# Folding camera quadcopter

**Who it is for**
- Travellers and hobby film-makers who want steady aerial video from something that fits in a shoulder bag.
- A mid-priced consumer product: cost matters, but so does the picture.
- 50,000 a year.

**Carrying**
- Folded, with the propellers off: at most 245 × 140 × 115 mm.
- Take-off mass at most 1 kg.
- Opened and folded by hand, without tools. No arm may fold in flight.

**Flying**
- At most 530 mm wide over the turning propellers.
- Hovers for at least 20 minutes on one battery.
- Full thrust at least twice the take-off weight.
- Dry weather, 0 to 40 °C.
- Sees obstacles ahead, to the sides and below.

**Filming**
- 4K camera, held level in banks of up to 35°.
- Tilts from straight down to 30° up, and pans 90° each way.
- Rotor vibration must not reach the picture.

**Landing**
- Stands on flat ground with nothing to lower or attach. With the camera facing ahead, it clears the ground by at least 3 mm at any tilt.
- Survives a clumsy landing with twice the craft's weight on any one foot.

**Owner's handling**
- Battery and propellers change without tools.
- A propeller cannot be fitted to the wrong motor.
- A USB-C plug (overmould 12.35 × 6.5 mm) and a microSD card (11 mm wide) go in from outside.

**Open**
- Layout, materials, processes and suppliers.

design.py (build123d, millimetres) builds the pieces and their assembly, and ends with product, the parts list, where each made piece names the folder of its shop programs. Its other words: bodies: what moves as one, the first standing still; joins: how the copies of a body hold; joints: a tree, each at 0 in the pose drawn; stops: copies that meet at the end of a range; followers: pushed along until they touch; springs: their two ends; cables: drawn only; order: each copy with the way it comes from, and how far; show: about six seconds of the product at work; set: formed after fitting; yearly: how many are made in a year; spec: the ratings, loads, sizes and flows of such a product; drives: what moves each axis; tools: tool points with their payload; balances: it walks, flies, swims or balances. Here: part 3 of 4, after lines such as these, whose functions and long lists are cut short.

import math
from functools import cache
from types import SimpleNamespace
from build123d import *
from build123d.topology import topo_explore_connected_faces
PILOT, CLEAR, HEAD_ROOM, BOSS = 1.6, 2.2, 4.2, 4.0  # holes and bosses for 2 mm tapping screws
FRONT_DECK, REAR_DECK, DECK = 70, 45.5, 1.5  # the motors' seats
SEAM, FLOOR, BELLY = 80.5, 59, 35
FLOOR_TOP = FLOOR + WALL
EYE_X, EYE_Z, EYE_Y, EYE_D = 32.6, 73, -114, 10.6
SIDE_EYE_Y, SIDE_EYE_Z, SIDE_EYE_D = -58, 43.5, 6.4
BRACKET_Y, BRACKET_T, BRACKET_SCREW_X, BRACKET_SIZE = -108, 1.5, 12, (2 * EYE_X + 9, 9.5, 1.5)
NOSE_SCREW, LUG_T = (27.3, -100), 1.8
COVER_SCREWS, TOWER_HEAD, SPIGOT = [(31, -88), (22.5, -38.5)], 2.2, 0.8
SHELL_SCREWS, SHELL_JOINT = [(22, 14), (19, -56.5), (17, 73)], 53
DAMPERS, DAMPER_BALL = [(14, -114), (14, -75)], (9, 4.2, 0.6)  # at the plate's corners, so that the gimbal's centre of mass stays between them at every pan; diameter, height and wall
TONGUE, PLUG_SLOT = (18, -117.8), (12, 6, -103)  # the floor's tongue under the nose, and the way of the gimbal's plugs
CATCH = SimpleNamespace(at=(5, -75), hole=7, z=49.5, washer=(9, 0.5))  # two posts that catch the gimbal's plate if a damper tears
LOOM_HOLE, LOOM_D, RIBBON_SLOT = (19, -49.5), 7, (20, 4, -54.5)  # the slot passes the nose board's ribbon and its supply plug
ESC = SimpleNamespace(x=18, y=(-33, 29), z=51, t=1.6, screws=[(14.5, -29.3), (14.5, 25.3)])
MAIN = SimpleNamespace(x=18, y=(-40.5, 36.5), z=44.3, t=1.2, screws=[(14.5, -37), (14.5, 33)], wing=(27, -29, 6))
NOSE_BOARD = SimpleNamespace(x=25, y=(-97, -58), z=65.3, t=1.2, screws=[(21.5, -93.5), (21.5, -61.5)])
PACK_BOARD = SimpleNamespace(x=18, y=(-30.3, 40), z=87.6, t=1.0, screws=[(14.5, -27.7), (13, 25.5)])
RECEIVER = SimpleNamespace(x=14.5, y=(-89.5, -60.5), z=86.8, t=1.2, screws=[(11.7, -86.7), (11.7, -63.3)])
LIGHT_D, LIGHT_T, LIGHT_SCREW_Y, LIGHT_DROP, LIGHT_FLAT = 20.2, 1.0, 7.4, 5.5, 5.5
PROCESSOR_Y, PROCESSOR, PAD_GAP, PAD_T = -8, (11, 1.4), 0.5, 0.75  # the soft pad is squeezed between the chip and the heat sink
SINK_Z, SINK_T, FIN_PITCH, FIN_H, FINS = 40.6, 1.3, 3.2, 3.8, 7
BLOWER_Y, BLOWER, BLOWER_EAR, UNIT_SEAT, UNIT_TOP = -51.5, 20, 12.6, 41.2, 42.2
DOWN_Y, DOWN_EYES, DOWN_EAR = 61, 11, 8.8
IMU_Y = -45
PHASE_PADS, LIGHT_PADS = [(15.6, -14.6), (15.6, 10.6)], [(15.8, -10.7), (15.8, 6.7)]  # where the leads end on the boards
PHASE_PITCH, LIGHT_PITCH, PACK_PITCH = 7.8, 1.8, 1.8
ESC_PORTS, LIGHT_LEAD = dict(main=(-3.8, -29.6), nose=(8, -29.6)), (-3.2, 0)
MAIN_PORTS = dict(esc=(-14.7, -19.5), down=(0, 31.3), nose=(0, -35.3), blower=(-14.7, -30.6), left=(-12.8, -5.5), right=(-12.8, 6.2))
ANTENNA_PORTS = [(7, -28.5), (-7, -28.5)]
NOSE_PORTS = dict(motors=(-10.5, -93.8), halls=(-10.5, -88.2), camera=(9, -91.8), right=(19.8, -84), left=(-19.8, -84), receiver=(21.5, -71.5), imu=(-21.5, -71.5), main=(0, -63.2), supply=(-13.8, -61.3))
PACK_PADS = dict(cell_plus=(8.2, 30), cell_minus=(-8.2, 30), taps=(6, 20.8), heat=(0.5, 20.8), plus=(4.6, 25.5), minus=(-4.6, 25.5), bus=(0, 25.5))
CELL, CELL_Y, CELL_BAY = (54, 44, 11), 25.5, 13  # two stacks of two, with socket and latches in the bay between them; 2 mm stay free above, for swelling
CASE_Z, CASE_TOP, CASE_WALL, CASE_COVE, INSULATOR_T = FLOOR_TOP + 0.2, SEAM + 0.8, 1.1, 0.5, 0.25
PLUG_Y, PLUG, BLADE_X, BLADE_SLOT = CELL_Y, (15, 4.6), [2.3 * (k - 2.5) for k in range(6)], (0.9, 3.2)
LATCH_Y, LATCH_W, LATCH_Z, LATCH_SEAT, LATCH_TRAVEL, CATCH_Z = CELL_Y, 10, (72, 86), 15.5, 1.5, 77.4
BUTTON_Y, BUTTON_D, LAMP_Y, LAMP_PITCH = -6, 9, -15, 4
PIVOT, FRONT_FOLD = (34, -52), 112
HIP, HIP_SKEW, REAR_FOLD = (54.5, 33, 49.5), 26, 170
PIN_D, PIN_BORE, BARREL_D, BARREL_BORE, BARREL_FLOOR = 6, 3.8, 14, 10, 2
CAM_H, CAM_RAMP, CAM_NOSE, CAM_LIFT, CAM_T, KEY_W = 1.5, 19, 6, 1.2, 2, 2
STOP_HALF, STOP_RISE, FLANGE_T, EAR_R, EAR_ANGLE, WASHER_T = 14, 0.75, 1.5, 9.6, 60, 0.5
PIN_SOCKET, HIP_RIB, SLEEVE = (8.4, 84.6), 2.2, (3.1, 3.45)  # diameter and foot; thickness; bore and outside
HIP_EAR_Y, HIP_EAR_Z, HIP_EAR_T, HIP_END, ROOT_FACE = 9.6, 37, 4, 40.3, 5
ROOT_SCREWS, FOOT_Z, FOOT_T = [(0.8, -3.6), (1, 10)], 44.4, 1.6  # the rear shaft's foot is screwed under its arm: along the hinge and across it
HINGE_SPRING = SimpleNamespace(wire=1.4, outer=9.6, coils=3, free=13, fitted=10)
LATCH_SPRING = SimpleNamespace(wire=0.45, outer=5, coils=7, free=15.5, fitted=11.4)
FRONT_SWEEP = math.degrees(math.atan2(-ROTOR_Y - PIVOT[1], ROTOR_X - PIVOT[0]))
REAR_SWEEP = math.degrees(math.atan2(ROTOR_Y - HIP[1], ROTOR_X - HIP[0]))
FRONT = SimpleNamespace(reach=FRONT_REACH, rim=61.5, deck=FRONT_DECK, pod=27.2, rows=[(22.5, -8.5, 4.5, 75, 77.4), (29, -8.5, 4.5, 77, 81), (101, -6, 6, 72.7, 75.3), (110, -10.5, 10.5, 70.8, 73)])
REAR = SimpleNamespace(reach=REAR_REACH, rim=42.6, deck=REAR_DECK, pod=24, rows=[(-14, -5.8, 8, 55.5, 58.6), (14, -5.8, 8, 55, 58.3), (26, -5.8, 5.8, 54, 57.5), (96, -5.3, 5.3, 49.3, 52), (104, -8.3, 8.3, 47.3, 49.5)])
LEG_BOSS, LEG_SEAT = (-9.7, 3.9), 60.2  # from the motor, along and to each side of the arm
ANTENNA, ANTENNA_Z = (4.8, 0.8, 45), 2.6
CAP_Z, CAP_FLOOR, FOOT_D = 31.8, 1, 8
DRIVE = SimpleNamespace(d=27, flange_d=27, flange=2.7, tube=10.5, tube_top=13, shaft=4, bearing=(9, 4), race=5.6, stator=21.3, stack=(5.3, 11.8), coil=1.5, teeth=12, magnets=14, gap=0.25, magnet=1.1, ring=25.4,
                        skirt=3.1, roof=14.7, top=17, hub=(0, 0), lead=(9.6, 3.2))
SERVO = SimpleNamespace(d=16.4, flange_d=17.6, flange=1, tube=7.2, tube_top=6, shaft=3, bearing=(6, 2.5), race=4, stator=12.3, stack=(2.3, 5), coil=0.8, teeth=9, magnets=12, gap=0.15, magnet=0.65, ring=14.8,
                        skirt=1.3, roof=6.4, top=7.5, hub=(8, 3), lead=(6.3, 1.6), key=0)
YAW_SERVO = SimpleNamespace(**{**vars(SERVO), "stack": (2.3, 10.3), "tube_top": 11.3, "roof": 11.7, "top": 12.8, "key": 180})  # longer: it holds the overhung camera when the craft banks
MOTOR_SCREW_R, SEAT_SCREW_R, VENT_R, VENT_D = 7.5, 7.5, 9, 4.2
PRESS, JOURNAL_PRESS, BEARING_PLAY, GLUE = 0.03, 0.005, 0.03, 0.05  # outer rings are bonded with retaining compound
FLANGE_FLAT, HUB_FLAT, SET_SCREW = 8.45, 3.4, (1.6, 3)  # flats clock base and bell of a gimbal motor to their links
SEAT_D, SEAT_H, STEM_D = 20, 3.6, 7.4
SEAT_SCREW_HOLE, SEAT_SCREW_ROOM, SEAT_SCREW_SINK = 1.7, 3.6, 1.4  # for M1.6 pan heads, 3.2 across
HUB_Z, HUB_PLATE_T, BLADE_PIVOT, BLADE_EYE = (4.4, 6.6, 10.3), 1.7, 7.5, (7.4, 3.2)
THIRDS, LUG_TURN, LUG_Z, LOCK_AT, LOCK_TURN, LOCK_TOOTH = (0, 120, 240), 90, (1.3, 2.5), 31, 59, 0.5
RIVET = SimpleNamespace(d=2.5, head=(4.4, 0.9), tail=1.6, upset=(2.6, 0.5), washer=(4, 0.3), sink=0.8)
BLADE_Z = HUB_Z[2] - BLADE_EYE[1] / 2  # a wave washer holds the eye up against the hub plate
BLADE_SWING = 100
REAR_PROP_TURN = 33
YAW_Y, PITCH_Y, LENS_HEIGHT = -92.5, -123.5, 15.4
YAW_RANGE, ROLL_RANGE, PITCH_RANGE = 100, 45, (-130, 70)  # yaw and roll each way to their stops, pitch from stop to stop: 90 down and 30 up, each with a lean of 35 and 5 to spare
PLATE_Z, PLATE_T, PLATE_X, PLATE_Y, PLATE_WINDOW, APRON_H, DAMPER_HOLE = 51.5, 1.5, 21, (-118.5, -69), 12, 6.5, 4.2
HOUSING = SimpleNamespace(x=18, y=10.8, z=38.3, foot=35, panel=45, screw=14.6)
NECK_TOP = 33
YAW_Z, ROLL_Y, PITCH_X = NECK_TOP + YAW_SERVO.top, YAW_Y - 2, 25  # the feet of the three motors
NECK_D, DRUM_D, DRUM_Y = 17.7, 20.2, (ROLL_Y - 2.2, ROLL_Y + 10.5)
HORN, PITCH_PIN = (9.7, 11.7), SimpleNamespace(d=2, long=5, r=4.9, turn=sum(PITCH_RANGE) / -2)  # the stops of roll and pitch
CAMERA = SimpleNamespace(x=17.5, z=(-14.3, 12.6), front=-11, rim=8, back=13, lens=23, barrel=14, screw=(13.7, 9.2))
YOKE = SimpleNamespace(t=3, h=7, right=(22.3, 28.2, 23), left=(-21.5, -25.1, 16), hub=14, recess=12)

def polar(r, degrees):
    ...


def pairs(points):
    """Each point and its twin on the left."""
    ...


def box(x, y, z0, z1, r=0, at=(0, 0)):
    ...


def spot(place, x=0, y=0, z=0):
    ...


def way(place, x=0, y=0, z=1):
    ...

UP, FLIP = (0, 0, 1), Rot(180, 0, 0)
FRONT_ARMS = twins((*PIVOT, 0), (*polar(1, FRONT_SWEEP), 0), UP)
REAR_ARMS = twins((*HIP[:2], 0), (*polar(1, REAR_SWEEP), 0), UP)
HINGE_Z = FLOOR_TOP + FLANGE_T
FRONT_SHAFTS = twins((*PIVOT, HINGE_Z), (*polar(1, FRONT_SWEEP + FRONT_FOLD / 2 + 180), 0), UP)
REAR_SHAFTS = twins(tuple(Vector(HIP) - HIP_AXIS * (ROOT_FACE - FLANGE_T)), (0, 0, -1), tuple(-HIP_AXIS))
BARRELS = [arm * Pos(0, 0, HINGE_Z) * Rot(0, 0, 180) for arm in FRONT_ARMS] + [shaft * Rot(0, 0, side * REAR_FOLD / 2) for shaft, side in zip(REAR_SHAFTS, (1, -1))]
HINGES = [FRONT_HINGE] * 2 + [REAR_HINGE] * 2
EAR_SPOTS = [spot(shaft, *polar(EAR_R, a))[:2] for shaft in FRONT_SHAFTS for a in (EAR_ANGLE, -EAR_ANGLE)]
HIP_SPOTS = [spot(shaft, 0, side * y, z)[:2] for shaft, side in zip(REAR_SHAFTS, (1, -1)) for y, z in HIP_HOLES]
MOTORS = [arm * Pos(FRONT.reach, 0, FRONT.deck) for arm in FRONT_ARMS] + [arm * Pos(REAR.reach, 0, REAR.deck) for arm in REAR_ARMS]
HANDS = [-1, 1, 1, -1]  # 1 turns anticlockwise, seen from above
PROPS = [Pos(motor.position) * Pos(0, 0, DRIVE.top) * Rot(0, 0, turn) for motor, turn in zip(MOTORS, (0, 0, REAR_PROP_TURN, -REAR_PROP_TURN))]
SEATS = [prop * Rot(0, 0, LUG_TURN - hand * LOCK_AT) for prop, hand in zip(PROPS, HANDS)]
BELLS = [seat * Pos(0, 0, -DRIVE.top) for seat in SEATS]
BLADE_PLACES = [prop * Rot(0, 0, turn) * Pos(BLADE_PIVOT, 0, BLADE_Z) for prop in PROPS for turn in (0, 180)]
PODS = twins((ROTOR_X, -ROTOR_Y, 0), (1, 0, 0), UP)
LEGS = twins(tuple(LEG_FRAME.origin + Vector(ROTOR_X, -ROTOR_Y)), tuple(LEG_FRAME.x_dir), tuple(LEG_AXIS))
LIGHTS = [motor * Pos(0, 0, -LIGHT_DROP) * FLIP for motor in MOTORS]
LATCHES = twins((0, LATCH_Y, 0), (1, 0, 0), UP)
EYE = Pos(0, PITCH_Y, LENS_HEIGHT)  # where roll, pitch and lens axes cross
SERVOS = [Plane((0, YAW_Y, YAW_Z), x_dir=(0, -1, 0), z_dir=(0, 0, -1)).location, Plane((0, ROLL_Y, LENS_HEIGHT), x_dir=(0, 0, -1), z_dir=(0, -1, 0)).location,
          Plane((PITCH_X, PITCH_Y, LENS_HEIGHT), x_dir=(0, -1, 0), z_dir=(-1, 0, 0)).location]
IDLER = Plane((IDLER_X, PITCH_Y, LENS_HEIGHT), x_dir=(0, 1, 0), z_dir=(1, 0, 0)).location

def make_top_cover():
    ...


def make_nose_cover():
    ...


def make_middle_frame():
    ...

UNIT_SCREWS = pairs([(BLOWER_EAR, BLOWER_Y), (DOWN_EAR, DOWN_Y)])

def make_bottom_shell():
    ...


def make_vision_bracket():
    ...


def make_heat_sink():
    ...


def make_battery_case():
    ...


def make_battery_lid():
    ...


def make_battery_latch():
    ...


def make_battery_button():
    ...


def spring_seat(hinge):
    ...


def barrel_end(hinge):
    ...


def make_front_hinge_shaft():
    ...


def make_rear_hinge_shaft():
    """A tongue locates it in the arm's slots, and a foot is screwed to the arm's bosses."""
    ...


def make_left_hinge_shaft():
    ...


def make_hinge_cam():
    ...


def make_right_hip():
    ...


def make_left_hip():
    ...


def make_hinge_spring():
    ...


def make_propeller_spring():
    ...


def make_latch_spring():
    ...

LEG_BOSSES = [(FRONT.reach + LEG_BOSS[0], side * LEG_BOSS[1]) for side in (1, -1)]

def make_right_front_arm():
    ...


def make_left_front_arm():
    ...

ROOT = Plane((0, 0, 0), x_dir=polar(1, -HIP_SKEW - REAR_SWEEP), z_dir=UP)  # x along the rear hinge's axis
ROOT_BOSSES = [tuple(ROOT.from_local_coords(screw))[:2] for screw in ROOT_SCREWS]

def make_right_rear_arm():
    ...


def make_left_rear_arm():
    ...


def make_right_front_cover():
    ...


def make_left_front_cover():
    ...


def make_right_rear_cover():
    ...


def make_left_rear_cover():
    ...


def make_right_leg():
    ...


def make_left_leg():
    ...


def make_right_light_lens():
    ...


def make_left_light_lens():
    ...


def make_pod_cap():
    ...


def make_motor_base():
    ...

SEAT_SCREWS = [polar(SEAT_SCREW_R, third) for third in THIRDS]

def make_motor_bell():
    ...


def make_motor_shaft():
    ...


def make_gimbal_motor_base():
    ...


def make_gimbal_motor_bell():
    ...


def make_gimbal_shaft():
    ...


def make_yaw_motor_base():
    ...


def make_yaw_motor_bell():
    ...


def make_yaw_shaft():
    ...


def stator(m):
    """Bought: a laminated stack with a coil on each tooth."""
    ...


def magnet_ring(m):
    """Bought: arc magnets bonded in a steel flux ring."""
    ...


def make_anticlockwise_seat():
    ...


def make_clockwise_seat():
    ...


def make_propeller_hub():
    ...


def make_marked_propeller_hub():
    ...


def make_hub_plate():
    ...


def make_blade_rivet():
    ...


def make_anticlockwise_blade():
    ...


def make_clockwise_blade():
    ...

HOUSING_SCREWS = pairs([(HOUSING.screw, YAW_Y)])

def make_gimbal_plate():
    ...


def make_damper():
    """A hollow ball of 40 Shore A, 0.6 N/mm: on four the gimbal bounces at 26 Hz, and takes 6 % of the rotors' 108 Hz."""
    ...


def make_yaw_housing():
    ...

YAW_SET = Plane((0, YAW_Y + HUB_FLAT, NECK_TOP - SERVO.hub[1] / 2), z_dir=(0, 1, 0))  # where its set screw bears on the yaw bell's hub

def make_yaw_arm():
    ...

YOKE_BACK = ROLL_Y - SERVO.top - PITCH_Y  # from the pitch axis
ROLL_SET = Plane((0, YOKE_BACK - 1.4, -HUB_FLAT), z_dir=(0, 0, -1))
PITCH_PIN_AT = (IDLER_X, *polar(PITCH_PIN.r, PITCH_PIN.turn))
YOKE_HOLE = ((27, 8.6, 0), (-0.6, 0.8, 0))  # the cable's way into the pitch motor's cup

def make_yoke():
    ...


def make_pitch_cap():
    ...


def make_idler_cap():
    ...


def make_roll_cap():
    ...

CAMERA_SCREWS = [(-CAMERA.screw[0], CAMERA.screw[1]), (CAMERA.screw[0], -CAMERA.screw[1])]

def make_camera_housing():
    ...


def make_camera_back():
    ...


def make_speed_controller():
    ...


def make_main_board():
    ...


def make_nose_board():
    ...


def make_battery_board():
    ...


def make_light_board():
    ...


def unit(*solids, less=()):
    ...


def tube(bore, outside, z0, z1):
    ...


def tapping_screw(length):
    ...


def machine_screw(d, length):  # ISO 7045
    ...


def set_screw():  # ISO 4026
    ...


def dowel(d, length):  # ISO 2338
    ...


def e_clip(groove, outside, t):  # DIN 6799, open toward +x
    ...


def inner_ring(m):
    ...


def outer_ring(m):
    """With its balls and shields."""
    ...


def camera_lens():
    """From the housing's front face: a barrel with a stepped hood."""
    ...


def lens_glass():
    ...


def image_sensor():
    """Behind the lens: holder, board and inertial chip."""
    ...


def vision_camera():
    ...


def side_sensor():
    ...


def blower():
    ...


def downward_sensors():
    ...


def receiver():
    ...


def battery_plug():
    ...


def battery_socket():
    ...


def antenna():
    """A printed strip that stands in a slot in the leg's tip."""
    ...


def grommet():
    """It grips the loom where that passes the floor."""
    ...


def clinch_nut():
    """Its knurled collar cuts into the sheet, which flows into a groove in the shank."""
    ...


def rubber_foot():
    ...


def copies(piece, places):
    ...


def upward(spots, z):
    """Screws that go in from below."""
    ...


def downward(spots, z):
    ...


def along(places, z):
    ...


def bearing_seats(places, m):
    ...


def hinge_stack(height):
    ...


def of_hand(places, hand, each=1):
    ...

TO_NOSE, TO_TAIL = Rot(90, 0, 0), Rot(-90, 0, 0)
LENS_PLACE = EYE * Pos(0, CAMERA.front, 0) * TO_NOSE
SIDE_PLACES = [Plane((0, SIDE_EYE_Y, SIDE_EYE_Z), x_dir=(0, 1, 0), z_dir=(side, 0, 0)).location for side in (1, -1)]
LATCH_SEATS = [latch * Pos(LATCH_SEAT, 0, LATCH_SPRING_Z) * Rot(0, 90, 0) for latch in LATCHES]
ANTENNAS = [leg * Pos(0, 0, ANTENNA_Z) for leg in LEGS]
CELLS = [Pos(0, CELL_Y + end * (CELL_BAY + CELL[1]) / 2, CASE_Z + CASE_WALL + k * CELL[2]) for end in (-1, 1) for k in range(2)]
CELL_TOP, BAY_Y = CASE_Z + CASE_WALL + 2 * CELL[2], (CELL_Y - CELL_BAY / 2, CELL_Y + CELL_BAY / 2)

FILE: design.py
THERMISTOR = Pos(PACK_PADS["heat"][0], BAY_Y[0] + 0.5, CELL_TOP - 8)
GIMBAL_BEARINGS = bearing_seats(SERVOS[:1], YAW_SERVO) + bearing_seats(SERVOS[1:], SERVO) + [IDLER]
CLIPS = [place * Pos(0, 0, barrel_end(hinge) + WASHER_T + 0.03) for place, hinge in zip(BARRELS[:2] + [shaft * Rot(0, 0, 180) for shaft in REAR_SHAFTS], HINGES)]
PROCESSOR_Z = MAIN.z - PROCESSOR[1]

if __name__ == "__main__":
    assembly = Compound(children=[
        Location() * make_middle_frame(),  # Middle frame-1
        Location() * make_top_cover(),  # Top cover-1
        Location() * make_nose_cover(),  # Nose cover-1
        Location() * make_bottom_shell(),  # Bottom shell-1
        Pos(0, BRACKET_Y + BRACKET_T, EYE_Z) * TO_NOSE * make_vision_bracket(),  # Vision bracket-1
        *copies(vision_camera(), [Pos(x, BRACKET_Y, EYE_Z) * TO_NOSE for x in (EYE_X, -EYE_X)]),  # Vision camera
        *copies(side_sensor(), SIDE_PLACES),  # Side sensor
        Pos(0, DOWN_Y, 0) * downward_sensors(),  # Downward sensors-1
        Pos(0, BLOWER_Y, 0) * blower(),  # Blower-1
        Pos(0, 0, RECEIVER.z) * receiver(),  # Satellite receiver-1
        Pos(0, IMU_Y, FLOOR_TOP) * unit(box(14, 12, 0, 3)),  # Inertial pad-1
        Pos(0, IMU_Y, FLOOR_TOP + 3) * unit(box(14, 12, 0, 6, 1.5)),  # Inertial unit-1
        *copies(grommet(), downward(pairs([LOOM_HOLE]), FLOOR)),  # Cable grommet
        Pos(0, 0, ESC.z) * make_speed_controller(),  # Speed controller-1
        Pos(0, PLUG_Y, 0) * battery_plug(),  # Battery plug-1
        Pos(0, 0, MAIN.z) * make_main_board(),  # Main board-1
        Pos(0, PROCESSOR_Y, PROCESSOR_Z) * unit(box(PROCESSOR[0], PROCESSOR[0], 0, PROCESSOR[1])),  # Video processor-1
        Pos(0, PROCESSOR_Y, PROCESSOR_Z - PAD_GAP) * unit(box(PROCESSOR[0], PROCESSOR[0], 0, PAD_T)),  # Thermal pad-1
        Location() * make_heat_sink(),  # Heat sink-1
        Pos(0, 0, NOSE_BOARD.z) * make_nose_board(),  # Nose board-1
        *copies(tapping_screw(8), upward(pairs(COVER_SCREWS), SEAM - TOWER_HEAD)),  # Cover screw
        *copies(tapping_screw(6), upward(pairs(SHELL_SCREWS), SHELL_JOINT - TOWER_HEAD)),  # Shell screw
        *copies(tapping_screw(6), downward(pairs([NOSE_SCREW]), FLOOR_TOP + LUG_T)),  # Nose screw
        *copies(tapping_screw(6), [Pos(x, BRACKET_Y + BRACKET_T, EYE_Z) * TO_TAIL for x in (BRACKET_SCREW_X, -BRACKET_SCREW_X)]),  # Bracket screw
        *copies(tapping_screw(6), upward(pairs(ESC.screws), ESC.z)),  # Controller screw
        *copies(tapping_screw(10), upward(pairs(MAIN.screws), SINK_Z)),  # Sink screw
        *copies(tapping_screw(6), downward(pairs(NOSE_BOARD.screws), NOSE_BOARD.z + NOSE_BOARD.t)),  # Nose board screw
        *copies(tapping_screw(6), upward(pairs(RECEIVER.screws), RECEIVER.z)),  # Receiver screw
        *copies(tapping_screw(5), downward(UNIT_SCREWS, UNIT_TOP)),  # Unit screw
        Location() * make_battery_case(),  # Battery case-1
        Location() * make_battery_lid(),  # Battery lid-1
        *copies(unit(box(CELL[0], CELL[1], 0, CELL[2], 2)), CELLS),  # Cell
        *copies(unit(box(CELL[0], CELL[1], CELL[2], CELL[2] + INSULATOR_T, 2)), CELLS[1::2]),  # Cell insulator
        THERMISTOR * unit(box(3.6, 1, 0, 5, 0.3)),  # Cell thermistor-1
        Pos(0, PLUG_Y, 0) * battery_socket(),  # Battery socket-1
        Pos(0, 0, PACK_BOARD.z) * make_battery_board(),  # Battery board-1
        Pos(0, BUTTON_Y, PACK_BOARD.z + PACK_BOARD.t) * make_battery_button(),  # Battery button-1
        *copies(tapping_screw(5), downward(pairs(PACK_BOARD.screws), PACK_BOARD.z + PACK_BOARD.t)),  # Battery screw
        *copies(make_battery_latch(), LATCHES),  # Battery latch
        *copies(make_latch_spring(), LATCH_SEATS),  # Latch spring
        FRONT_ARMS[0] * make_right_front_arm(),  # Right front arm-1
        FRONT_ARMS[1] * make_left_front_arm(),  # Left front arm-1
        REAR_ARMS[0] * make_right_rear_arm(),  # Right rear arm-1
        REAR_ARMS[1] * make_left_rear_arm(),  # Left rear arm-1
        FRONT_ARMS[0] * make_right_front_cover(),  # Right front cover-1
        FRONT_ARMS[1] * make_left_front_cover(),  # Left front cover-1
        REAR_ARMS[0] * make_right_rear_cover(),  # Right rear cover-1
        REAR_ARMS[1] * make_left_rear_cover(),  # Left rear cover-1
        LEGS[0] * make_right_leg(),  # Right leg-1
        LEGS[1] * make_left_leg(),  # Left leg-1
        PODS[0] * make_right_light_lens(),  # Right light lens-1
        PODS[1] * make_left_light_lens(),  # Left light lens-1
        *copies(antenna(), ANTENNAS),  # Antenna
        *copies(tapping_screw(6), [arm * Pos(x, y, LEG_SEAT) * FLIP for arm in FRONT_ARMS for x, y in LEG_BOSSES]),  # Leg screw
        *copies(make_light_board(), LIGHTS),  # Light board
        *copies(tapping_screw(5), [light * Pos(0, y, LIGHT_T) for light in LIGHTS[:2] for y in (LIGHT_SCREW_Y, -LIGHT_SCREW_Y)]),  # Light screw
        *copies(make_pod_cap(), along(MOTORS[2:], -REAR.deck)),  # Pod cap
        *copies(rubber_foot(), along(MOTORS[2:], CAP_Z + 2 - REAR.deck)),  # Rubber foot
        *copies(tapping_screw(6), [light * Pos(0, y, LIGHT_T + CAP_FLOOR) for light in LIGHTS[2:] for y in (LIGHT_SCREW_Y, -LIGHT_SCREW_Y)]),  # Cap screw
        *copies(make_front_hinge_shaft(), FRONT_SHAFTS),  # Front hinge shaft
        REAR_SHAFTS[0] * make_rear_hinge_shaft(),  # Rear hinge shaft-1
        REAR_SHAFTS[1] * make_left_hinge_shaft(),  # Left hinge shaft-1
        *copies(tube(*SLEEVE, 0, 36), along(REAR_SHAFTS, 1.8)),  # Loom sleeve
        REAR_SHAFTS[0] * make_right_hip(),  # Right hip-1
        REAR_SHAFTS[1] * make_left_hip(),  # Left hip-1
        *copies(make_hinge_cam(), hinge_stack(lambda hinge: spring_seat(hinge) - CAM_T)),  # Hinge cam
        *copies(make_hinge_spring(), hinge_stack(spring_seat)),  # Hinge spring
        *copies(tube(PIN_D, 11, 0, WASHER_T), hinge_stack(barrel_end)),  # Hinge washer
        *copies(e_clip(5, 11, 0.7), CLIPS),  # Hinge clip
        *copies(tapping_screw(6), downward(EAR_SPOTS, HINGE_Z)),  # Hinge screw
        *copies(tapping_screw(10), upward(HIP_SPOTS, HIP[2] - HIP_EAR_T / 2)),  # Hip screw
        *copies(tapping_screw(8), [arm * Pos(x, side * y, FOOT_Z) * FLIP for arm, side in zip(REAR_ARMS, (1, -1)) for x, y in ROOT_BOSSES]),  # Root screw
        *copies(make_motor_base(), MOTORS),  # Motor base
        *copies(tube(2.45, DRIVE.lead[1] - GLUE, 0, 3), [motor * Pos(-DRIVE.lead[0], 0, 0) for motor in MOTORS]),  # Lead bush
        *copies(stator(DRIVE), MOTORS),  # Motor stator
        *copies(outer_ring(DRIVE), bearing_seats(MOTORS, DRIVE)),  # Motor bearing outer
        *copies(inner_ring(DRIVE), bearing_seats(MOTORS, DRIVE)),  # Motor bearing inner
        *copies(make_motor_bell(), BELLS),  # Motor bell
        *copies(magnet_ring(DRIVE), BELLS),  # Motor magnet ring
        *copies(make_motor_shaft(), BELLS),  # Motor shaft
        *copies(e_clip(3.2, 7, 0.6), along(MOTORS, -0.7)),  # Motor clip
        *copies(machine_screw(2, 4), [motor * Pos(*polar(MOTOR_SCREW_R, 45 + 90 * k), -DECK) * FLIP for motor in MOTORS for k in range(4)]),  # Motor screw
        *copies(make_anticlockwise_seat(), of_hand(SEATS, 1)),  # Anticlockwise seat
        *copies(make_clockwise_seat(), of_hand(SEATS, -1)),  # Clockwise seat
        *copies(machine_screw(1.6, 4), [seat * Pos(x, y, SEAT_H - SEAT_SCREW_SINK) for seat in SEATS for x, y in SEAT_SCREWS]),  # Seat screw
        *copies(make_propeller_spring(), PROPS),  # Propeller spring
        *copies(make_propeller_hub(), of_hand(PROPS, 1)),  # Propeller hub
        *copies(make_marked_propeller_hub(), of_hand(PROPS, -1)),  # Marked propeller hub
        *copies(make_hub_plate(), along(PROPS, HUB_Z[2])),  # Hub plate

        *copies(make_anticlockwise_blade(), of_hand(BLADE_PLACES, 1, 2)),  # Anticlockwise blade
        *copies(make_clockwise_blade(), of_hand(BLADE_PLACES, -1, 2)),  # Clockwise blade
        *copies(tube(2.7, 5.5, 0, 0.5), along(BLADE_PLACES, HUB_Z[1] - BLADE_Z)),  # Blade washer
        *copies(make_blade_rivet(), along(BLADE_PLACES, HUB_Z[2] + HUB_PLATE_T - BLADE_Z)),  # Blade rivet
        *copies(tube(RIVET.tail + 0.1, RIVET.washer[0], -RIVET.washer[1], 0), along(BLADE_PLACES, HUB_Z[0] + RIVET.sink - BLADE_Z)),  # Rivet washer
        Pos(0, 0, PLATE_Z) * make_gimbal_plate(),  # Gimbal plate-1
        *copies(clinch_nut(), downward(HOUSING_SCREWS, PLATE_Z + PLATE_T)),  # Clinch nut
        *copies(make_damper(), downward(pairs(DAMPERS), PLATE_Z)),  # Damper
        Location() * make_yaw_housing(),  # Yaw housing-1
        *copies(machine_screw(2, 20), upward(HOUSING_SCREWS, HOUSING.foot)),  # Housing screw
        *copies(tube(CLEAR, CATCH.washer[0], 0, CATCH.washer[1]), upward(pairs([CATCH.at]), CATCH.z)),  # Catch washer
        *copies(tapping_screw(6), upward(pairs([CATCH.at]), CATCH.z - CATCH.washer[1])),  # Catch screw
        *copies(set_screw(), along([YAW_SET.location, EYE * ROLL_SET.location], SET_SCREW[1])),  # Hub set screw
        EYE * Pos(*PITCH_PIN_AT) * Rot(0, 90, 0) * dowel(PITCH_PIN.d, PITCH_PIN.long),  # Pitch stop pin-1
        Location() * make_yaw_arm(),  # Yaw arm-1
        Pos(0, DRUM_Y[1], LENS_HEIGHT) * TO_TAIL * make_roll_cap(),  # Roll cap-1
        EYE * make_yoke(),  # Yoke-1
        EYE * Pos(YOKE.right[1], 0, 0) * Rot(0, 90, 0) * make_pitch_cap(),  # Pitch cap-1
        EYE * Pos(YOKE.left[1], 0, 0) * Rot(0, -90, 0) * make_idler_cap(),  # Idler cap-1
        EYE * make_camera_housing(),  # Camera housing-1
        EYE * make_camera_back(),  # Camera back-1
        *copies(machine_screw(1.6, 4), [EYE * Pos(x, CAMERA.rim + 1.2, z) * TO_TAIL for x, z in CAMERA_SCREWS]),  # Camera screw
        LENS_PLACE * camera_lens(),  # Lens-1
        LENS_PLACE * lens_glass(),  # Lens glass-1
        LENS_PLACE * image_sensor(),  # Image sensor-1
        SERVOS[0] * make_yaw_motor_base(),  # Yaw motor base-1
        SERVOS[0] * stator(YAW_SERVO),  # Yaw stator-1
        SERVOS[0] * make_yaw_motor_bell(),  # Yaw motor bell-1
        SERVOS[0] * magnet_ring(YAW_SERVO),  # Yaw magnet ring-1
        SERVOS[0] * make_yaw_shaft(),  # Yaw shaft-1
        *copies(make_gimbal_motor_base(), SERVOS[1:]),  # Gimbal motor base
        *copies(stator(SERVO), SERVOS[1:]),  # Gimbal stator
        *copies(make_gimbal_motor_bell(), SERVOS[1:]),  # Gimbal motor bell
        *copies(magnet_ring(SERVO), SERVOS[1:]),  # Gimbal magnet ring
        *copies(make_gimbal_shaft(), SERVOS[1:] + [IDLER]),  # Gimbal shaft
        *copies(outer_ring(SERVO), GIMBAL_BEARINGS),  # Gimbal bearing outer
        *copies(inner_ring(SERVO), GIMBAL_BEARINGS),  # Gimbal bearing inner
    ])


# ---------------------------------------------------------------- the product
def named(piece, *numbers):
    return [f"{piece}-{n}" for n in numbers]


def each(piece, k, count):
    """The copies of a piece that belong to unit k, when each unit has count of them."""
    return named(piece, *range(k * count + 1, (k + 1) * count + 1))


def made(material, finish, *names):
    return {name: {"folder": name.lower().replace(" ", "_"), "material": material, "finish": finish} for name in names}


def bought(what, finish, material=None, grams=None, **more):
    return {"bought": what, "finish": finish, **({"material": material, "grams": grams} if material else {}), **more}


def put(names, direction=None, travel=30, **more):
    return {"put": [names] if isinstance(names, str) else names, **({"from": list(direction), "travel": travel} if direction else {}), **more}


def group(name, *steps):
    return {"group": name, "steps": list(steps)}


DOWN, AHEAD, ASTERN, RIGHT, LEFT = (0, 0, -1), (0, -1, 0), (0, 1, 0), (1, 0, 0), (-1, 0, 0)
CORNERS = ["right front", "left front", "right rear", "left rear"]
ARMS = [f"{corner} arm" for corner in CORNERS]
ARM_PIECES = [f"{corner.capitalize()} arm-1" for corner in CORNERS]
COVER_PIECES = [f"{corner.capitalize()} cover-1" for corner in CORNERS]
SIDE_NAMES = ["Right", "Left"]
SHAFT_PIECES = named("Front hinge shaft", 1, 2) + ["Rear hinge shaft-1", "Left hinge shaft-1"]
BARREL_PIECES = ARM_PIECES[:2] + ["Right hip-1", "Left hip-1"]
BARREL_BODIES = ARMS[:2] + ["frame"] * 2
HAND_NAMES = {1: "Anticlockwise", -1: "Clockwise"}
SEAT_PIECES = [f"{HAND_NAMES[hand]} seat-{HANDS[:k + 1].count(hand)}" for k, hand in enumerate(HANDS)]
HUB_PIECES = [f"{'Propeller' if hand == 1 else 'Marked propeller'} hub-{HANDS[:k + 1].count(hand)}" for k, hand in enumerate(HANDS)]
BLADE_PIECES = [each(f"{HAND_NAMES[hand]} blade", HANDS[:k].count(hand), 2) for k, hand in enumerate(HANDS)]
IN_LINE = [side * turn for turn in (FRONT_SWEEP, REAR_SWEEP - REAR_PROP_TURN) for side in (1, -1)]
AXES, GIMBAL_BODIES = ["yaw", "roll", "pitch"], ["frame", "yaw arm", "yoke", "camera"]
GIMBAL_LINKS = ["Yaw housing-1", "Yaw arm-1", "Yoke-1", "Camera housing-1"]


def servo_parts(k):
    """Base, stator, bell, magnet ring and shaft of a gimbal motor."""
    return [f"Gimbal {part}-{k}" if k else f"Yaw {part}-1" for part in ("motor base", "stator", "motor bell", "magnet ring", "shaft")]


def servo_fixed(k):
    return servo_parts(k)[:2] + each("Gimbal bearing outer", k, 2)


def servo_moving(k):
    return servo_parts(k)[2:] + each("Gimbal bearing inner", k, 2)


bodies = {"frame": ["Middle frame-1"]}
joints, joins, stops, followers, springs, drives = [], [], [], [], [], []
for k, corner in enumerate(CORNERS):
    n, front, side, hinge, barrel = k + 1, k < 2, (1, -1)[k % 2], HINGES[k], BARRELS[k]
    arm, rotor, cam, fold = ARMS[k], f"{corner} rotor", f"{corner} cam", f"{corner} fold"
    bodies[arm] = [ARM_PIECES[k], COVER_PIECES[k], f"Motor base-{n}", f"Motor stator-{n}", f"Lead bush-{n}", *each("Motor bearing outer", k, 2), *each("Motor screw", k, 4), f"Light board-{n}"]
    if front:
        bodies[arm] += [f"{SIDE_NAMES[k]} leg-1", f"{SIDE_NAMES[k]} light lens-1", f"Antenna-{n}", *each("Leg screw", k, 2), *each("Light screw", k, 2), f"Hinge spring-{n}"]
        joins += [[f"{SIDE_NAMES[k]} light lens-1", f"{SIDE_NAMES[k]} leg-1", "glue"], [f"Antenna-{n}", f"{SIDE_NAMES[k]} leg-1", "glue"]]
    else:
        bodies[arm] += [SHAFT_PIECES[k], f"Loom sleeve-{n - 2}", f"Hinge washer-{n}", f"Hinge clip-{n}", f"Pod cap-{n - 2}", f"Rubber foot-{n - 2}", *each("Cap screw", k - 2, 2), *each("Root screw", k - 2, 2)]
        joins += [[f"Rubber foot-{n - 2}", f"Pod cap-{n - 2}", "glue"], [f"Loom sleeve-{n - 2}", SHAFT_PIECES[k], "glue"]]
    bodies[cam] = [f"Hinge cam-{n}"]
    bodies[rotor] = [*[f"{piece}-{n}" for piece in ("Motor bell", "Motor magnet ring", "Motor shaft", "Motor clip", "Propeller spring", "Hub plate")], SEAT_PIECES[k], HUB_PIECES[k],
                     *each("Motor bearing inner", k, 2), *each("Seat screw", k, 3), *each("Blade rivet", k, 2), *each("Rivet washer", k, 2), *each("Blade washer", k, 2)]
    joins += [[COVER_PIECES[k], ARM_PIECES[k], "weld"], [f"Motor stator-{n}", f"Motor base-{n}", "glue"], [f"Motor magnet ring-{n}", f"Motor bell-{n}", "glue"], [f"Motor shaft-{n}", f"Motor bell-{n}", "press"],
              *[[piece, f"Motor base-{n}", "glue"] for piece in (f"Lead bush-{n}", *each("Motor bearing outer", k, 2))], *[[ring, f"Motor shaft-{n}", "press"] for ring in each("Motor bearing inner", k, 2)],
              [f"Propeller spring-{n}", f"Motor shaft-{n}", "press"], *[[pin, f"Hub plate-{n}", "press"] for pin in each("Blade rivet", k, 2)],
              *[[pin, washer, "stake"] for pin, washer in zip(each("Blade rivet", k, 2), each("Rivet washer", k, 2))]]
    # The propeller is turned into line with its arm, and the rear arm folds before the front one.
    first = {f"{CORNERS[k + 2]} rotor": IN_LINE[k + 2], f"{CORNERS[k + 2]} fold": REAR_FOLD} if front else {}
    joints += [{"name": fold, "type": "hinge", "on": "frame", "moves": arm, "at": spot(barrel), "axis": way(barrel, z=side), "range": [0, hinge.fold], "after": {**first, rotor: IN_LINE[k]}, "lifted": True,
                "holds_by": [f"Hinge cam-{n}", SHAFT_PIECES[k]]},
               {"name": cam, "type": "slide", "on": BARREL_BODIES[k], "moves": cam, "at": spot(barrel, z=hinge.cam), "axis": way(barrel), "range": [0, CAM_LIFT + 0.1]},
               {"name": rotor, "type": "hinge", "on": arm, "moves": rotor, "at": spot(MOTORS[k]), "axis": list(UP)}]
    stops += [{"joint": fold, "at": at, "between": [BARREL_PIECES[k], SHAFT_PIECES[k]]} for at in (0, hinge.fold)]
    followers.append({"joint": cam, "between": [f"Hinge cam-{n}", SHAFT_PIECES[k]], "toward": -1})
    springs.append({"copy": f"Hinge spring-{n}", "from": [cam, spot(barrel, z=spring_seat(hinge))], "to": [BARREL_BODIES[k], spot(barrel, z=spring_seat(hinge) + HINGE_SPRING.fitted)]})
    drives.append({"joint": rotor, "by": [f"Motor stator-{n}", f"Motor magnet ring-{n}"], "rated": 0.045, "peak": 0.075, "speed": 63000, "brake": False})  # 9.5 mN m/A; a hover takes 0.03 at 6500 rpm
    for j, piece in enumerate(BLADE_PIECES[k]):
        blade = f"{corner} blade {j + 1}"
        bodies[blade] = [piece]
        joints.append({"name": blade, "type": "hinge", "on": rotor, "moves": blade, "at": spot(BLADE_PLACES[2 * k + j]), "axis": list(UP), "range": [-BLADE_SWING, BLADE_SWING],
                       "holds_by": [each("Blade washer", k, 2)[j], piece]})

bodies["yaw arm"] = ["Yaw arm-1", "Roll cap-1", "Hub set screw-1", *servo_moving(0), *servo_fixed(1)]
bodies["yoke"] = ["Yoke-1", "Pitch cap-1", "Idler cap-1", "Hub set screw-2", "Pitch stop pin-1", "Gimbal bearing outer-7", *servo_moving(1), *servo_fixed(2)]
bodies["camera"] = ["Camera housing-1", "Camera back-1", "Lens-1", "Lens glass-1", "Image sensor-1", "Gimbal shaft-3", "Gimbal bearing inner-7", *named("Camera screw", 1, 2), *servo_moving(2)]
# Range, speed, rated and peak torque. The camera overhangs the yaw axis by 13 mN m: 7.5 of these act in a 35 degree bank, 14 with a brisk roll. Roll is out of balance by 1.1, pitch by 0.3.
SERVO_RATINGS = [([-YAW_RANGE, YAW_RANGE], 100, 0.012, 0.02), ([-ROLL_RANGE, ROLL_RANGE], 100, 0.004, 0.008), (list(PITCH_RANGE), 120, 0.004, 0.008)]
STOP_PIECES = [GIMBAL_LINKS[:2], GIMBAL_LINKS[1:3], ["Pitch stop pin-1", GIMBAL_LINKS[3]]]  # they only limit the travel: the controller finds each zero from the Hall sensors and gravity
for k, (axis, (travel, speed, rated, peak)) in enumerate(zip(AXES, SERVO_RATINGS)):
    base, wound, bell, magnets, shaft = servo_parts(k)
    joints.append({"name": axis, "type": "hinge", "on": GIMBAL_BODIES[k], "moves": GIMBAL_BODIES[k + 1], "at": spot(SERVOS[k]), "axis": way(SERVOS[k]), "range": travel})
    drives.append({"joint": axis, "by": [wound, magnets], "rated": rated, "peak": peak, "speed": speed, "brake": False})
    joins += [[piece, base, "glue"] for piece in (wound, GIMBAL_LINKS[k], *each("Gimbal bearing outer", k, 2))] + [[piece, bell, "glue"] for piece in (magnets, shaft)]
    stops += [{"joint": axis, "at": at, "between": STOP_PIECES[k]} for at in travel]
joins += [["Camera housing-1", "Gimbal motor bell-2", "glue"], ["Pitch stop pin-1", "Yoke-1", "press"], ["Roll cap-1", "Yaw arm-1", "glue"], ["Pitch cap-1", "Yoke-1", "glue"], ["Idler cap-1", "Yoke-1", "glue"], ["Gimbal bearing outer-7", "Yoke-1", "glue"], ["Gimbal shaft-3", "Camera housing-1", "glue"],
          *[[nut, "Gimbal plate-1", "press"] for nut in each("Clinch nut", 0, 2)], ["Lens-1", "Camera housing-1", "glue"], ["Lens glass-1", "Lens-1", "glue"], ["Image sensor-1", "Lens-1", "glue"],
          *[[f"Vision camera-{n}", "Vision bracket-1", "glue"] for n in (1, 2)], *[[f"Side sensor-{n}", "Bottom shell-1", "glue"] for n in (1, 2)],
          ["Inertial pad-1", "Middle frame-1", "glue"], ["Inertial unit-1", "Inertial pad-1", "glue"], ["Battery plug-1", "Speed controller-1", "solder"],
          ["Video processor-1", "Main board-1", "solder"], ["Thermal pad-1", "Heat sink-1", "glue"],
          ["Battery lid-1", "Battery case-1", "weld"], ["Battery socket-1", "Battery case-1", "glue"], ["Cell thermistor-1", "Cell-2", "glue"],
          *[[*pair, "glue"] for n in (1, 2) for pair in ((f"Cell-{2 * n - 1}", "Battery case-1"), (f"Cell-{2 * n}", f"Cell-{2 * n - 1}"), (f"Cell insulator-{n}", f"Cell-{2 * n}"))]]

bodies["battery"] = ["Battery case-1", "Battery lid-1", "Battery socket-1", "Battery board-1", "Battery button-1", "Cell thermistor-1", *each("Cell insulator", 0, 2), *each("Cell", 0, 4), *each("Battery screw", 0, 4), *each("Latch spring", 0, 2)]
joints.append({"name": "battery", "type": "slide", "on": "frame", "moves": "battery", "at": [0, CELL_Y, CASE_Z], "axis": list(UP), "range": [0, 40], "comes_out": True,
               "after": {"right latch": LATCH_TRAVEL, "left latch": LATCH_TRAVEL}, "holds_by": ["Battery latch-1", "Middle frame-1"]})
for k, latch in enumerate(("right latch", "left latch")):
    bodies[latch] = [f"Battery latch-{k + 1}"]
    joints.append({"name": latch, "type": "slide", "on": "battery", "moves": latch, "at": spot(LATCH_SEATS[k]), "axis": way(LATCH_SEATS[k], z=-1), "range": [0, LATCH_TRAVEL]})
    springs.append({"copy": f"Latch spring-{k + 1}", "from": ["battery", spot(LATCH_SEATS[k])], "to": [latch, spot(LATCH_SEATS[k], z=LATCH_SPRING.fitted)]})


def motor_steps(kind, place, k, base, wound, bell, magnets):
    """The stator onto the base and the magnets into the bell; the rings of the lower and the upper bearing."""
    rings = [[f"{kind} bearing {ring}-{2 * k + j}" for ring in ("outer", "inner")] for j in (1, 2)]
    return [put(base), put(wound, way(place), 15)], [put(bell), put(magnets, way(place, z=-1), 15)], *rings


def arm_steps(k):
    n, corner = k + 1, CORNERS[k]
    fixed, moving, lower, upper = motor_steps("Motor", MOTORS[k], k, *[f"Motor {part}-{n}" for part in ("base", "stator", "bell", "magnet ring")])
    # Each bearing is pressed on by its inner ring while the shaft's top stands on the anvil; the outer rings slide into the base and are bonded.
    steps = [group(f"{corner} bell", *moving, put(f"Motor shaft-{n}", UP, 25), put(upper, DOWN, 18)),
             group(f"{corner} motor", *fixed, put(f"Lead bush-{n}", DOWN, 6), put(f"@{corner} bell", UP, 25), put(lower, DOWN, 8), put(f"Motor clip-{n}", way(MOTORS[k], -1, 0, 0), 10),
                   put(SEAT_PIECES[k], UP, 14), put(each("Seat screw", k, 3), UP, 14), put(f"Propeller spring-{n}", UP, 14))]
    on_arm = [put(ARM_PIECES[k]), put(f"@{corner} motor", UP), put(each("Motor screw", k, 4), DOWN, 15), put(f"Light board-{n}", DOWN, 10)]
    if k < 2:
        side = SIDE_NAMES[k]
        return steps + [group(f"{corner} leg", put(f"{side} leg-1"), put(f"Antenna-{n}", way(LEGS[k]), 70), put(f"{side} light lens-1", way(PODS[k], 1, 0, 0), 12)),
                        group(ARMS[k], *on_arm, put(each("Light screw", k, 2), DOWN, 10), put(COVER_PIECES[k], DOWN, 5), put(f"@{corner} leg", DOWN, 10), put(each("Leg screw", k, 2), DOWN, 10))]
    inward = way(BARRELS[k])
    return steps + [group(ARMS[k], *on_arm, put(SHAFT_PIECES[k], DOWN, 20), put(each("Root screw", k - 2, 2), DOWN, 12), put(f"Loom sleeve-{n - 2}", inward, 40), put(COVER_PIECES[k], DOWN, 5), put(f"Pod cap-{n - 2}", DOWN, 10), put(each("Cap screw", k - 2, 2), DOWN, 15), put(f"Rubber foot-{n - 2}", DOWN, 5),
                          put(f"Hinge cam-{n}", inward, 22), put(f"Hinge spring-{n}", inward, 20), put(BARREL_PIECES[k], inward, 40), put(f"Hinge washer-{n}", inward, 10), put(f"Hinge clip-{n}", DOWN, 12))]


def servo_steps(k):
    *parts, shaft = servo_parts(k)
    (base, wound), moving, lower, upper = motor_steps("Gimbal", SERVOS[k], k, *parts)
    out, back = way(SERVOS[k]), way(SERVOS[k], z=-1)
    return [group(f"{AXES[k]} bell", *moving), group(f"{AXES[k]} motor", base, put(lower, back, 8), put(upper, out, 8), wound, put(f"@{AXES[k]} bell", out, 12), put(shaft, back, 16))]


def propeller_steps(k):
    n = k + 1
    return [group(f"{CORNERS[k]} propeller", put(HUB_PIECES[k]), put(each("Rivet washer", k, 2), DOWN, 8), put(each("Blade washer", k, 2), UP, 8), put(BLADE_PIECES[k], UP, 12), put(f"Hub plate-{n}", UP, 5),
                  put(each("Blade rivet", k, 2), UP, 12)),
            # The hub is also pushed down past the teeth while it is turned
            put(f"@{CORNERS[k]} propeller", UP, 15, turn={"at": spot(PROPS[k]), "axis": list(UP), "angle": HANDS[k] * LOCK_TURN})]


order = [
    *[step for k in range(4) for step in arm_steps(k)],
    *[step for k in range(3) for step in servo_steps(k)],
    group("camera", put("Camera housing-1"), put(["Lens-1", "Lens glass-1"], AHEAD, 20), put("Image sensor-1", ASTERN, 12)),
    # The gimbal's leads are threaded through the hollow shafts with bare contacts, and get their housings at the top; the camera's is plugged in before its back goes on.
    group("yoke", put("Yoke-1"), put("Pitch stop pin-1", LEFT, 8), put(["Gimbal bearing outer-7", "Gimbal bearing inner-7"], LEFT, 8), put("@camera", AHEAD, 40), put("@pitch motor", RIGHT, 20), put("Gimbal shaft-3", LEFT, 15),
          put("Camera back-1", path=[[0, 1, 0], [0, 0, 30]]), put(each("Camera screw", 0, 2), ASTERN, 8), put("Pitch cap-1", RIGHT, 5), put("Idler cap-1", LEFT, 5)),
    group("yaw arm", put("Yaw arm-1"), put("@roll motor", ASTERN, 25), put("Roll cap-1", ASTERN, 5), put("@yoke", AHEAD, 10), put("Hub set screw-2", DOWN, 8)),
    group("gimbal", put("Yaw housing-1"), put("@yaw motor", UP), put("@yaw arm", DOWN, 10), put("Hub set screw-1", ASTERN, 8)),
    group("gimbal plate", put("Gimbal plate-1"), put(each("Clinch nut", 0, 2), UP, 5)),
    group("vision pair", put("Vision bracket-1"), put(each("Vision camera", 0, 2), AHEAD, 10)),
    group("nose", put("Nose cover-1"), put("@vision pair", ASTERN, 20), put(each("Bracket screw", 0, 2), ASTERN, 10)),
    group("roof", put("Top cover-1"), put("Satellite receiver-1", DOWN, 20), put(each("Receiver screw", 0, 4), DOWN, 15)),
    group("speed controller", put("Speed controller-1"), put("Battery plug-1", UP, 5)),
    group("main board", put("Main board-1"), put("Video processor-1", DOWN, 5)),
    group("heat sink", put("Heat sink-1"), put("Thermal pad-1", UP, 5)),
    group("belly", put("Bottom shell-1"), *[put(f"Side sensor-{n}", path=[[-5.5 * side, 0, 0], [0, 0, 25]]) for n, side in ((1, 1), (2, -1))], put(["Blower-1", "Downward sensors-1"], UP), put(each("Unit screw", 0, 4), UP)),
    *[group(f"latch {n}", put(f"Battery latch-{n}"), put(f"Latch spring-{n}", direction, 14)) for n, direction in ((1, LEFT), (2, RIGHT))],
    group("battery", put("Battery case-1"), put("Battery socket-1", UP), *[put(f"Cell-{n}", UP) for n in (1, 2, 3, 4)], put(each("Cell insulator", 0, 2), UP), put("Cell thermistor-1", UP),
          put("@latch 1", UP, 20), put("@latch 2", UP, 20),
          put("Battery board-1", UP, 10), put(each("Battery screw", 0, 4), UP, 10),  # the leads stand up through its holes, and are soldered from above
          put("Battery button-1", UP, 10), put("Battery lid-1", UP, 20)),
    group("airframe", put("Middle frame-1"),
          put(each("Cable grommet", 0, 2), UP), put(each("Damper", 0, 4), DOWN, 15), put("@gimbal plate", DOWN, 10), put(each("Catch washer", 0, 2), DOWN, 8), put(each("Catch screw", 0, 2), DOWN, 12),
          put(SHAFT_PIECES[:2], UP), put(each("Hinge screw", 0, 4), UP), put(each("Hinge cam", 0, 2), UP, 22), put(each("Hinge spring", 0, 2), UP, 20),
          *[put(f"@{arm}", UP) for arm in ARMS[:2]], put(each("Hinge washer", 0, 2), UP, 8), *[put(f"Hinge clip-{k + 1}", way(BARRELS[k], -1, 0, 0), 12) for k in (0, 1)],
          *[put(f"@{arm}", DOWN, 20) for arm in ARMS[2:]], put(each("Hip screw", 0, 6), DOWN, 14),
          put("@speed controller", DOWN, 25), put(each("Controller screw", 0, 4), DOWN, 15), put("@main board", DOWN, 10), put("@heat sink", DOWN, 10), put(each("Sink screw", 0, 4), DOWN, 18),
          put("Inertial pad-1", UP), put("Inertial unit-1", UP), put("Nose board-1", UP), put(each("Nose board screw", 0, 4), UP),
          put("@gimbal", DOWN), put(each("Housing screw", 0, 2), DOWN, 22),  # its plugs come up through the floor's slot while the nose is open
          put("@nose", AHEAD, 20), put(each("Nose screw", 0, 2), UP), put("@roof", UP, 15), put(each("Cover screw", 0, 4), DOWN, 45),
          put("@belly", path=[[0, 0, -24], [0, 40, 0], [0, 0, -20]]), put(each("Shell screw", 0, 6), DOWN)),
    put("@battery"), put("@airframe", DOWN, 40, aside={"Battery latch-1": [-LATCH_TRAVEL, 0, 0], "Battery latch-2": [LATCH_TRAVEL, 0, 0]}),
    *[step for k in range(4) for step in propeller_steps(k)],
]


PHASES, PAIR, COAXIAL = ["black rubber"] * 3, ["red rubber", "black rubber"], ["grey rubber"]


def headings(points):
    legs = [(b - a).normalized() for a, b in zip(points, points[1:])]
    return [(u + v).normalized() for u, v in zip(legs[:1] + legs, legs + legs[-1:])]


def cable(d, cores, *runs, ends=None):
    """Cores side by side within the diameter d. runs: (body, points ...); ends: for each core, its last points alone."""
    owners, middle = zip(*[(body, Vector(*p)) for body, *run in runs for p in run])
    size = round(d / (1, 2, 2.16)[len(cores) - 1], 2)
    across, frames = Vector(0.6, 0.8, 0), []
    for head in headings(middle):
        across = (across - head * across.dot(head)).normalized()
        frames.append((across, head.cross(across)))
    drawn = []
    for k, finish in enumerate(cores):
        a, b = polar((d - size) / 2, 360 * k / len(cores))
        points = [p + u * a + v * b for p, (u, v) in zip(middle, frames)] + [Vector(*p) for p in (ends[k] if ends else [])]
        drawn.append({"d": size, "finish": finish, "through": [[owners[min(j, len(owners) - 1)], [round(v, 2) for v in p], [round(v, 3) for v in h]] for j, (p, h) in enumerate(zip(points, headings(points)))]})
    return drawn


def through_floor(side, dx, dy):
    return [(side * (LOOM_HOLE[0] + dx), LOOM_HOLE[1] + dy, z) for z in (FLOOR_TOP + 1.2, FLOOR - 1)]


def arm_cables(k):
    """Three phases, the light's pair and, in front, the antenna's coaxial cable."""
    side, arm = (1, -1)[k % 2], (FRONT, REAR)[k // 2]
    place, tip, deck, lead = (FRONT_ARMS + REAR_ARMS)[k], arm.reach, arm.deck, DRIVE.lead[0]
    local = lambda *points: [spot(place, x, side * y, z) for x, y, z in points]
    world = lambda *points: [(side * x, y, z) for x, y, z in points]
    top, (px, py), (lx, ly) = ESC.z + ESC.t, PHASE_PADS[k // 2], LIGHT_PADS[k // 2]
    winding = [(tip - lead + 0.5, 0, deck + DRIVE.stack[0] - DRIVE.coil), (tip - lead, 0, deck + 2.6), (tip - lead - 0.1, 0, deck + 0.5)]
    lamp = (tip + LIGHT_LEAD[0], 0, deck - LIGHT_DROP)
    dx, dy = (1.5, -3) if k < 2 else (-2, 2.5)  # from where the leads come down on their pads
    phases = [world((px + dx, py + j * PHASE_PITCH + dy, 55), (px, py + j * PHASE_PITCH, top)) for j in (-1, 0, 1)]
    pair = [world((lx, ly + j * LIGHT_PITCH / 2, top)) for j in (-1, 1)]
    if k < 2:
        neck = lambda z: local((30, -1, z), (18, -1, z), (12.2, 0.2, z), (10.3, 4.8, z))
        loop = lambda z: world(*[tuple(Vector(*PIVOT, z) + Vector(*polar(9.8, a))) for a in (45, 95, 140)])
        hx, hy = LOOM_HOLE
        ax, ay = ANTENNA_PORTS[k]
        return [cable(2.4, PHASES, (ARMS[k], *local(*winding, (tip - 12, 0, deck - 3), (tip - 19, 0, 66), (60, -1, 66.5)), *neck(66.4)),
                      ("frame", *loop(66.4), *world((hx + 2.3, hy + 1.3, 64.8)), *through_floor(side, 0.8, 0.6), *world((hx + 1, hy + 5, 54.6), (hx + 0.7, -31, 55.6))), ends=phases),
                cable(1, PAIR, (ARMS[k], *local(lamp, (tip - 5.5, 0.4, deck - 4.5), (tip - 12, 0.6, deck - 5.3), (tip - 19, 2.4, 66.5), (60, -1, 68.8)), *neck(68.2)),
                      ("frame", *loop(68.2), *world((hx + 0.3, hy + 0.6, 66)), *through_floor(side, -1.2, 1), *world((hx - 1, hy + 5, 56.4), (hx - 0.6, -27, 57.8), (lx + 2, ly - 4, 56.6))), ends=pair),
                cable(0.8, COAXIAL, (ARMS[k], spot(ANTENNAS[k], z=ANTENNA[2]), spot(LEGS[k], z=57), *local((tip - 4, 0.5, 60.6), (tip - 8, 0, 62.7), (tip - 13, 0.4, 63.4), (tip - 19, 2.8, 65), (85, 2, 68), (60, -1, 70.2)), *neck(69.3)),
                      ("frame", *loop(69.3), *world((hx + 0.4, hy - 0.8, 67)), *through_floor(side, -1.5, -0.3), *world((hx - 3, hy + 1.5, 52), (10, -41, 48.5)), (ax, ay - 4, 48), (ax, ay, MAIN.z + MAIN.t)))]
    root = lambda dz: local((26, 0, 49.5 + dz), (10, 0.6, HIP[2] + dz), *[tuple(ROOT.from_local_coords((a, t, HIP[2] + dz))) for a, t in ((0, 1.9), (-3.4, 0.3))])
    pin = lambda dz, *zs: [spot(REAR_SHAFTS[k - 2], -dz, 0, z) for z in zs]
    return [cable(2.4, PHASES, (ARMS[k], *local(*winding, (tip - 11.2, 0, deck - 1.15), (tip - 13, 0, deck - 1.35), (tip - 16, 0, deck - 1.4), (tip - 24, 0, 46)), *root(-0.35), *pin(-0.35, 5, 18)),
                  ("frame", *pin(-0.35, 35, 39), *world((11, 52, 49.3), (7.5, 47.5, 49.2), (7.5, 42, 49.6), (8.5, 37, 52), (10.5, 30, 55), (10.5, 25, 55.8))), ends=phases),
            cable(1, PAIR, (ARMS[k], *local(lamp, (tip - 5, 1, deck - 3.6), (tip - 10, 2.4, 43.3), (tip - 14, 2.4, 43.3), (tip - 18, 2.4, 43.5), (tip - 26, 1.8, 47.5)), *root(1.05), *pin(1.05, 5, 18)),
                  ("frame", *pin(1.05, 35, 39), *world((11, 53.5, 50.6), (5, 48, 50.2), (5, 42, 50.3), (7, 37, 54), (10, 30, 57.2), (10, 20, 57.8), (lx - 1, ly + 4, 56.5))), ends=pair)]


def gimbal_cables():
    """From the nose board through the hollow shafts: each motor's phases, and the camera's micro-coaxial bundle."""
    board, z, front = NOSE_BOARD.z + NOSE_BOARD.t, LENS_HEIGHT, PITCH_Y + YOKE_BACK - YOKE.t
    rise = dict(motors=5, camera=1.2)  # an upright plug, and a flat one
    drop = lambda port, x: [(*NOSE_PORTS[port], board), (NOSE_PORTS[port][0], -96, board + rise[port]), (NOSE_PORTS[port][0] / 2 + x, -100.5, board + 1), (x, PLUG_SLOT[2], 63), (x, PLUG_SLOT[2], 58), (x, YAW_Y - 4, 56), (x, YAW_Y, 53)]
    shaft = lambda x, dy: [(x, YAW_Y + dy, YAW_Z + 2), (x, YAW_Y + dy, YAW_Z - 8)]
    neck = lambda x, dy: [(x, YAW_Y + dy, NECK_TOP - 3), (x, YAW_Y + dy, z + 6)]
    roll = lambda x, dz: [(x, ROLL_Y + 3.2, z + 1.2 + dz), (x, ROLL_Y + 0.5, z + dz)]
    hole = lambda s, dz: tuple(Vector(YOKE_HOLE[0]) + Vector(YOKE_HOLE[1]) * s + Vector(0, PITCH_Y, z + dz))
    yoke = lambda x, dz: [(x, ROLL_Y - 5, z + dz), (x, front + 0.6, z + dz), (2.5, front - 0.6, z + dz), (18, front - 0.5, z + dz), (21.8, front - 3, z + dz), hole(5.6, dz), hole(0.3, dz)]
    coil = lambda k: [spot(SERVOS[k], -SERVO.lead[0], 0, h) for h in (-1.5, 0.5)] + [spot(SERVOS[k], -SERVO.lead[0] + 1.2, 0, SERVO.stack[0] - SERVO.coil)]
    return [cable(0.7, PHASES, ("frame", *drop("motors", -1.6), (-1, YAW_Y + 4, 50.5), *coil(0))),
            cable(0.7, PHASES, ("frame", *drop("motors", -0.8), *shaft(-0.45, 0)), ("yaw arm", *neck(-0.45, 0), (-1.6, YAW_Y - 1.6, z + 5.6), *coil(1))),
            cable(0.7, PHASES, ("frame", *drop("motors", 0), *shaft(0.25, -0.4)), ("yaw arm", *neck(0.25, -0.4), *roll(0, 0.38)), ("yoke", *yoke(0, 0.38), *coil(2))),
            cable(0.7, COAXIAL * 2, ("frame", *drop("camera", 0.8), *shaft(0.25, 0.4)), ("yaw arm", *neck(0.25, 0.4), *roll(0, -0.38)), ("yoke", *yoke(0, -0.38), (27.6, PITCH_Y + 3, z - 0.3), (26.3, PITCH_Y + 0.3, z)),
                  ("camera", (24, PITCH_Y, z), (14.5, PITCH_Y, z), (11, PITCH_Y + 1.2, z), (10, PITCH_Y + CAMERA.front + 15.5, z)))]

def body_cables():
    nose, main, esc, pack = NOSE_BOARD.z + NOSE_BOARD.t, MAIN.z + MAIN.t, ESC.z + ESC.t, PACK_BOARD.z
    on_nose = lambda port: [(*NOSE_PORTS[port], nose), (*NOSE_PORTS[port], nose + 5)]
    to_main = lambda port, dx, dy: [(MAIN_PORTS[port][0] + dx, MAIN_PORTS[port][1] + dy, main + 1.6), (*MAIN_PORTS[port], main + 0.3)]
    lead = lambda d, *points: cable(d, PAIR, ("frame", *points))
    (px, py), (mx, my), (tx, ty), (front, rear), low, high = *[PACK_PADS[pad] for pad in ("cell_plus", "cell_minus", "taps")], BAY_Y, CELL_TOP - 13.5, CELL_TOP - 5.5
    flat = lambda *points: cable(0.3, ["#b8741a plastic"], ("frame", *points))
    tap = lambda k, *points: cable(0.6, ["grey rubber"], ("battery", *points, *[(tx + k * PACK_PITCH, ty, z) for z in (CELL_TOP, pack)]))
    slot = RIBBON_SLOT[2]
    return [*[flat((*NOSE_PORTS[port], nose + 0.3), (side * 26.5, NOSE_PORTS[port][1], nose + 1.5), (side * 26, -88, EYE_Z), (side * 24, -92, EYE_Z + 4), (side * 27, -103, EYE_Z + 5.6), (side * 29, BRACKET_Y, EYE_Z + 5.4), (side * 30, BRACKET_Y - 1.5, EYE_Z + 4.25)) for port, side in (("right", 1), ("left", -1))],
            lead(1.2, *on_nose("receiver"), (14, -73, 78), (4, -75, 81), (3, -75, RECEIVER.z - 2.2)),
            lead(1, *on_nose("imu"), (-14, -66, 76), (-4, -54, 75), (0, IMU_Y - 2, 72.5), (0, IMU_Y, FLOOR_TOP + 9)),
            flat((*NOSE_PORTS["main"], nose + 0.3), (0, -57.5, nose + 0.9), (0, slot, 64), (0, slot, 57), (0, -50, 50), (0, -44, 46.8), *to_main("nose", 0, -5.5)),
            lead(1.6, *on_nose("supply"), (-11, -57, nose + 5), (-8, slot, 66), (-8, slot, 58), (-5, -47, 55), (5, -40, 54.2), (ESC_PORTS["nose"][0], -35, esc + 1.6), (*ESC_PORTS["nose"], esc)),
            lead(1.4, (*ESC_PORTS["main"], esc), (ESC_PORTS["main"][0], -35, esc + 1.6), (-8, -41.5, 52), (-16, -42, 49.6), (-22, -36, 48.6), (-23, -24, 47.4), *to_main("esc", -5, 0)),
            flat((0, DOWN_Y - 12, UNIT_TOP), (0, 46, 45), *to_main("down", 0, 6.5)),
            lead(0.8, (-8, BLOWER_Y + 7, UNIT_TOP), (-11, -44, 44.4), (-20, -41, 46), (-21.5, -33, 46.8), *to_main("blower", -5, 0)),
            flat((-28.6, SIDE_EYE_Y + 2, SIDE_EYE_Z), (-27, -52, 45), (-25.5, -36, 45.5), (-25, -22, 46.2), (-24.5, -10, 46.6), *to_main("left", -7, 0)),
            flat((28.6, SIDE_EYE_Y + 2, SIDE_EYE_Z), (27, -52, 45), (18, -47.5, 44), (0, -45, 43.2), (-18, -46, 43.4), (-24, -43, 43.6), (-25, -36, 44), (-25.5, -24, 44.3), (-25.5, -10, 44.6), (-25, 1, 45.6), *to_main("right", -7, 0)),
            cable(3, ["red rubber"], ("battery", (px, rear, low), (px, py + 0.3, low + 2), (px, py, high), (px, py, pack))),
            cable(3, ["black rubber"], ("battery", (mx, rear, high), (mx, my + 0.3, high + 2), (mx, my, pack))),
            cable(1.6, ["grey rubber"], ("battery", (mx, front, low), (mx, rear, low))),  # three straps put the cells in series: from minus 4, 2, 1, 3
            cable(1.6, ["grey rubber"], ("battery", (px, front, high), (px, CELL_Y + 0.5, high), (px - 3.2, py - 0.8, high), (px - 4, rear, high))),
            cable(1.6, ["grey rubber"], ("battery", (mx, front, high), (mx + 3, front + 2.4, high - 1.5), (px - 3, front + 2.4, low + 1), (px, front, low))),
            tap(-1, (px - 1, front, high + 0.8), (tx - 0.5, front + 0.7, high + 2)),  # a balance lead from each strap
            tap(0, (px, front, low + 1.4), (tx, ty, low + 5)),
            tap(1, (mx + 1, front, low - 0.8), (mx + 4, ty, low - 2), (px - 1, ty, low - 2), (px + 2, ty, low + 1), (px + 2, ty, high)),
            cable(0.8, ["grey rubber"] * 2, ("battery", spot(THERMISTOR, z=5), (*PACK_PADS["heat"], CELL_TOP + 1), (*PACK_PADS["heat"], pack))),
            *[cable(size, [finish], ("battery", (*PACK_PADS[pad], pack), (*PACK_PADS[pad], CASE_Z + 7.5))) for pad, size, finish in (("plus", 3, "red rubber"), ("minus", 3, "black rubber"), ("bus", 1, "grey rubber"))]]


DARK, LIGHT, BLACK, SILVER = "#55555b plastic", "#cfcdd3 plastic", "#1e1e20 plastic", "#b4b2b2 paint"
SCREW = "blackened steel"
DRIVE_KIT = "frameless outrunner motor 2107, 12N14P, 1000 rpm/V, 15.4 V 4.7 A rated, 8 A peak (wound stator and magnet ring)"
YAW_KIT = "frameless gimbal motor 1208, 9N12P, 20 mN m/A, 5 V 0.6 A rated, 1 A peak, with two linear Hall sensors in quadrature (wound stator and magnet ring)"
SERVO_KIT = "frameless gimbal motor 1203, 9N12P, 8 mN m/A, 5 V 0.5 A rated, 1 A peak, with two linear Hall sensors in quadrature (wound stator and magnet ring)"
LENS_UNIT = "camera lens 24 mm equivalent f/2.8"


def spin(turns):
    return {f"{corner} rotor": 360 * turns * hand + rest for corner, hand, rest in zip(CORNERS, HANDS, IN_LINE)}
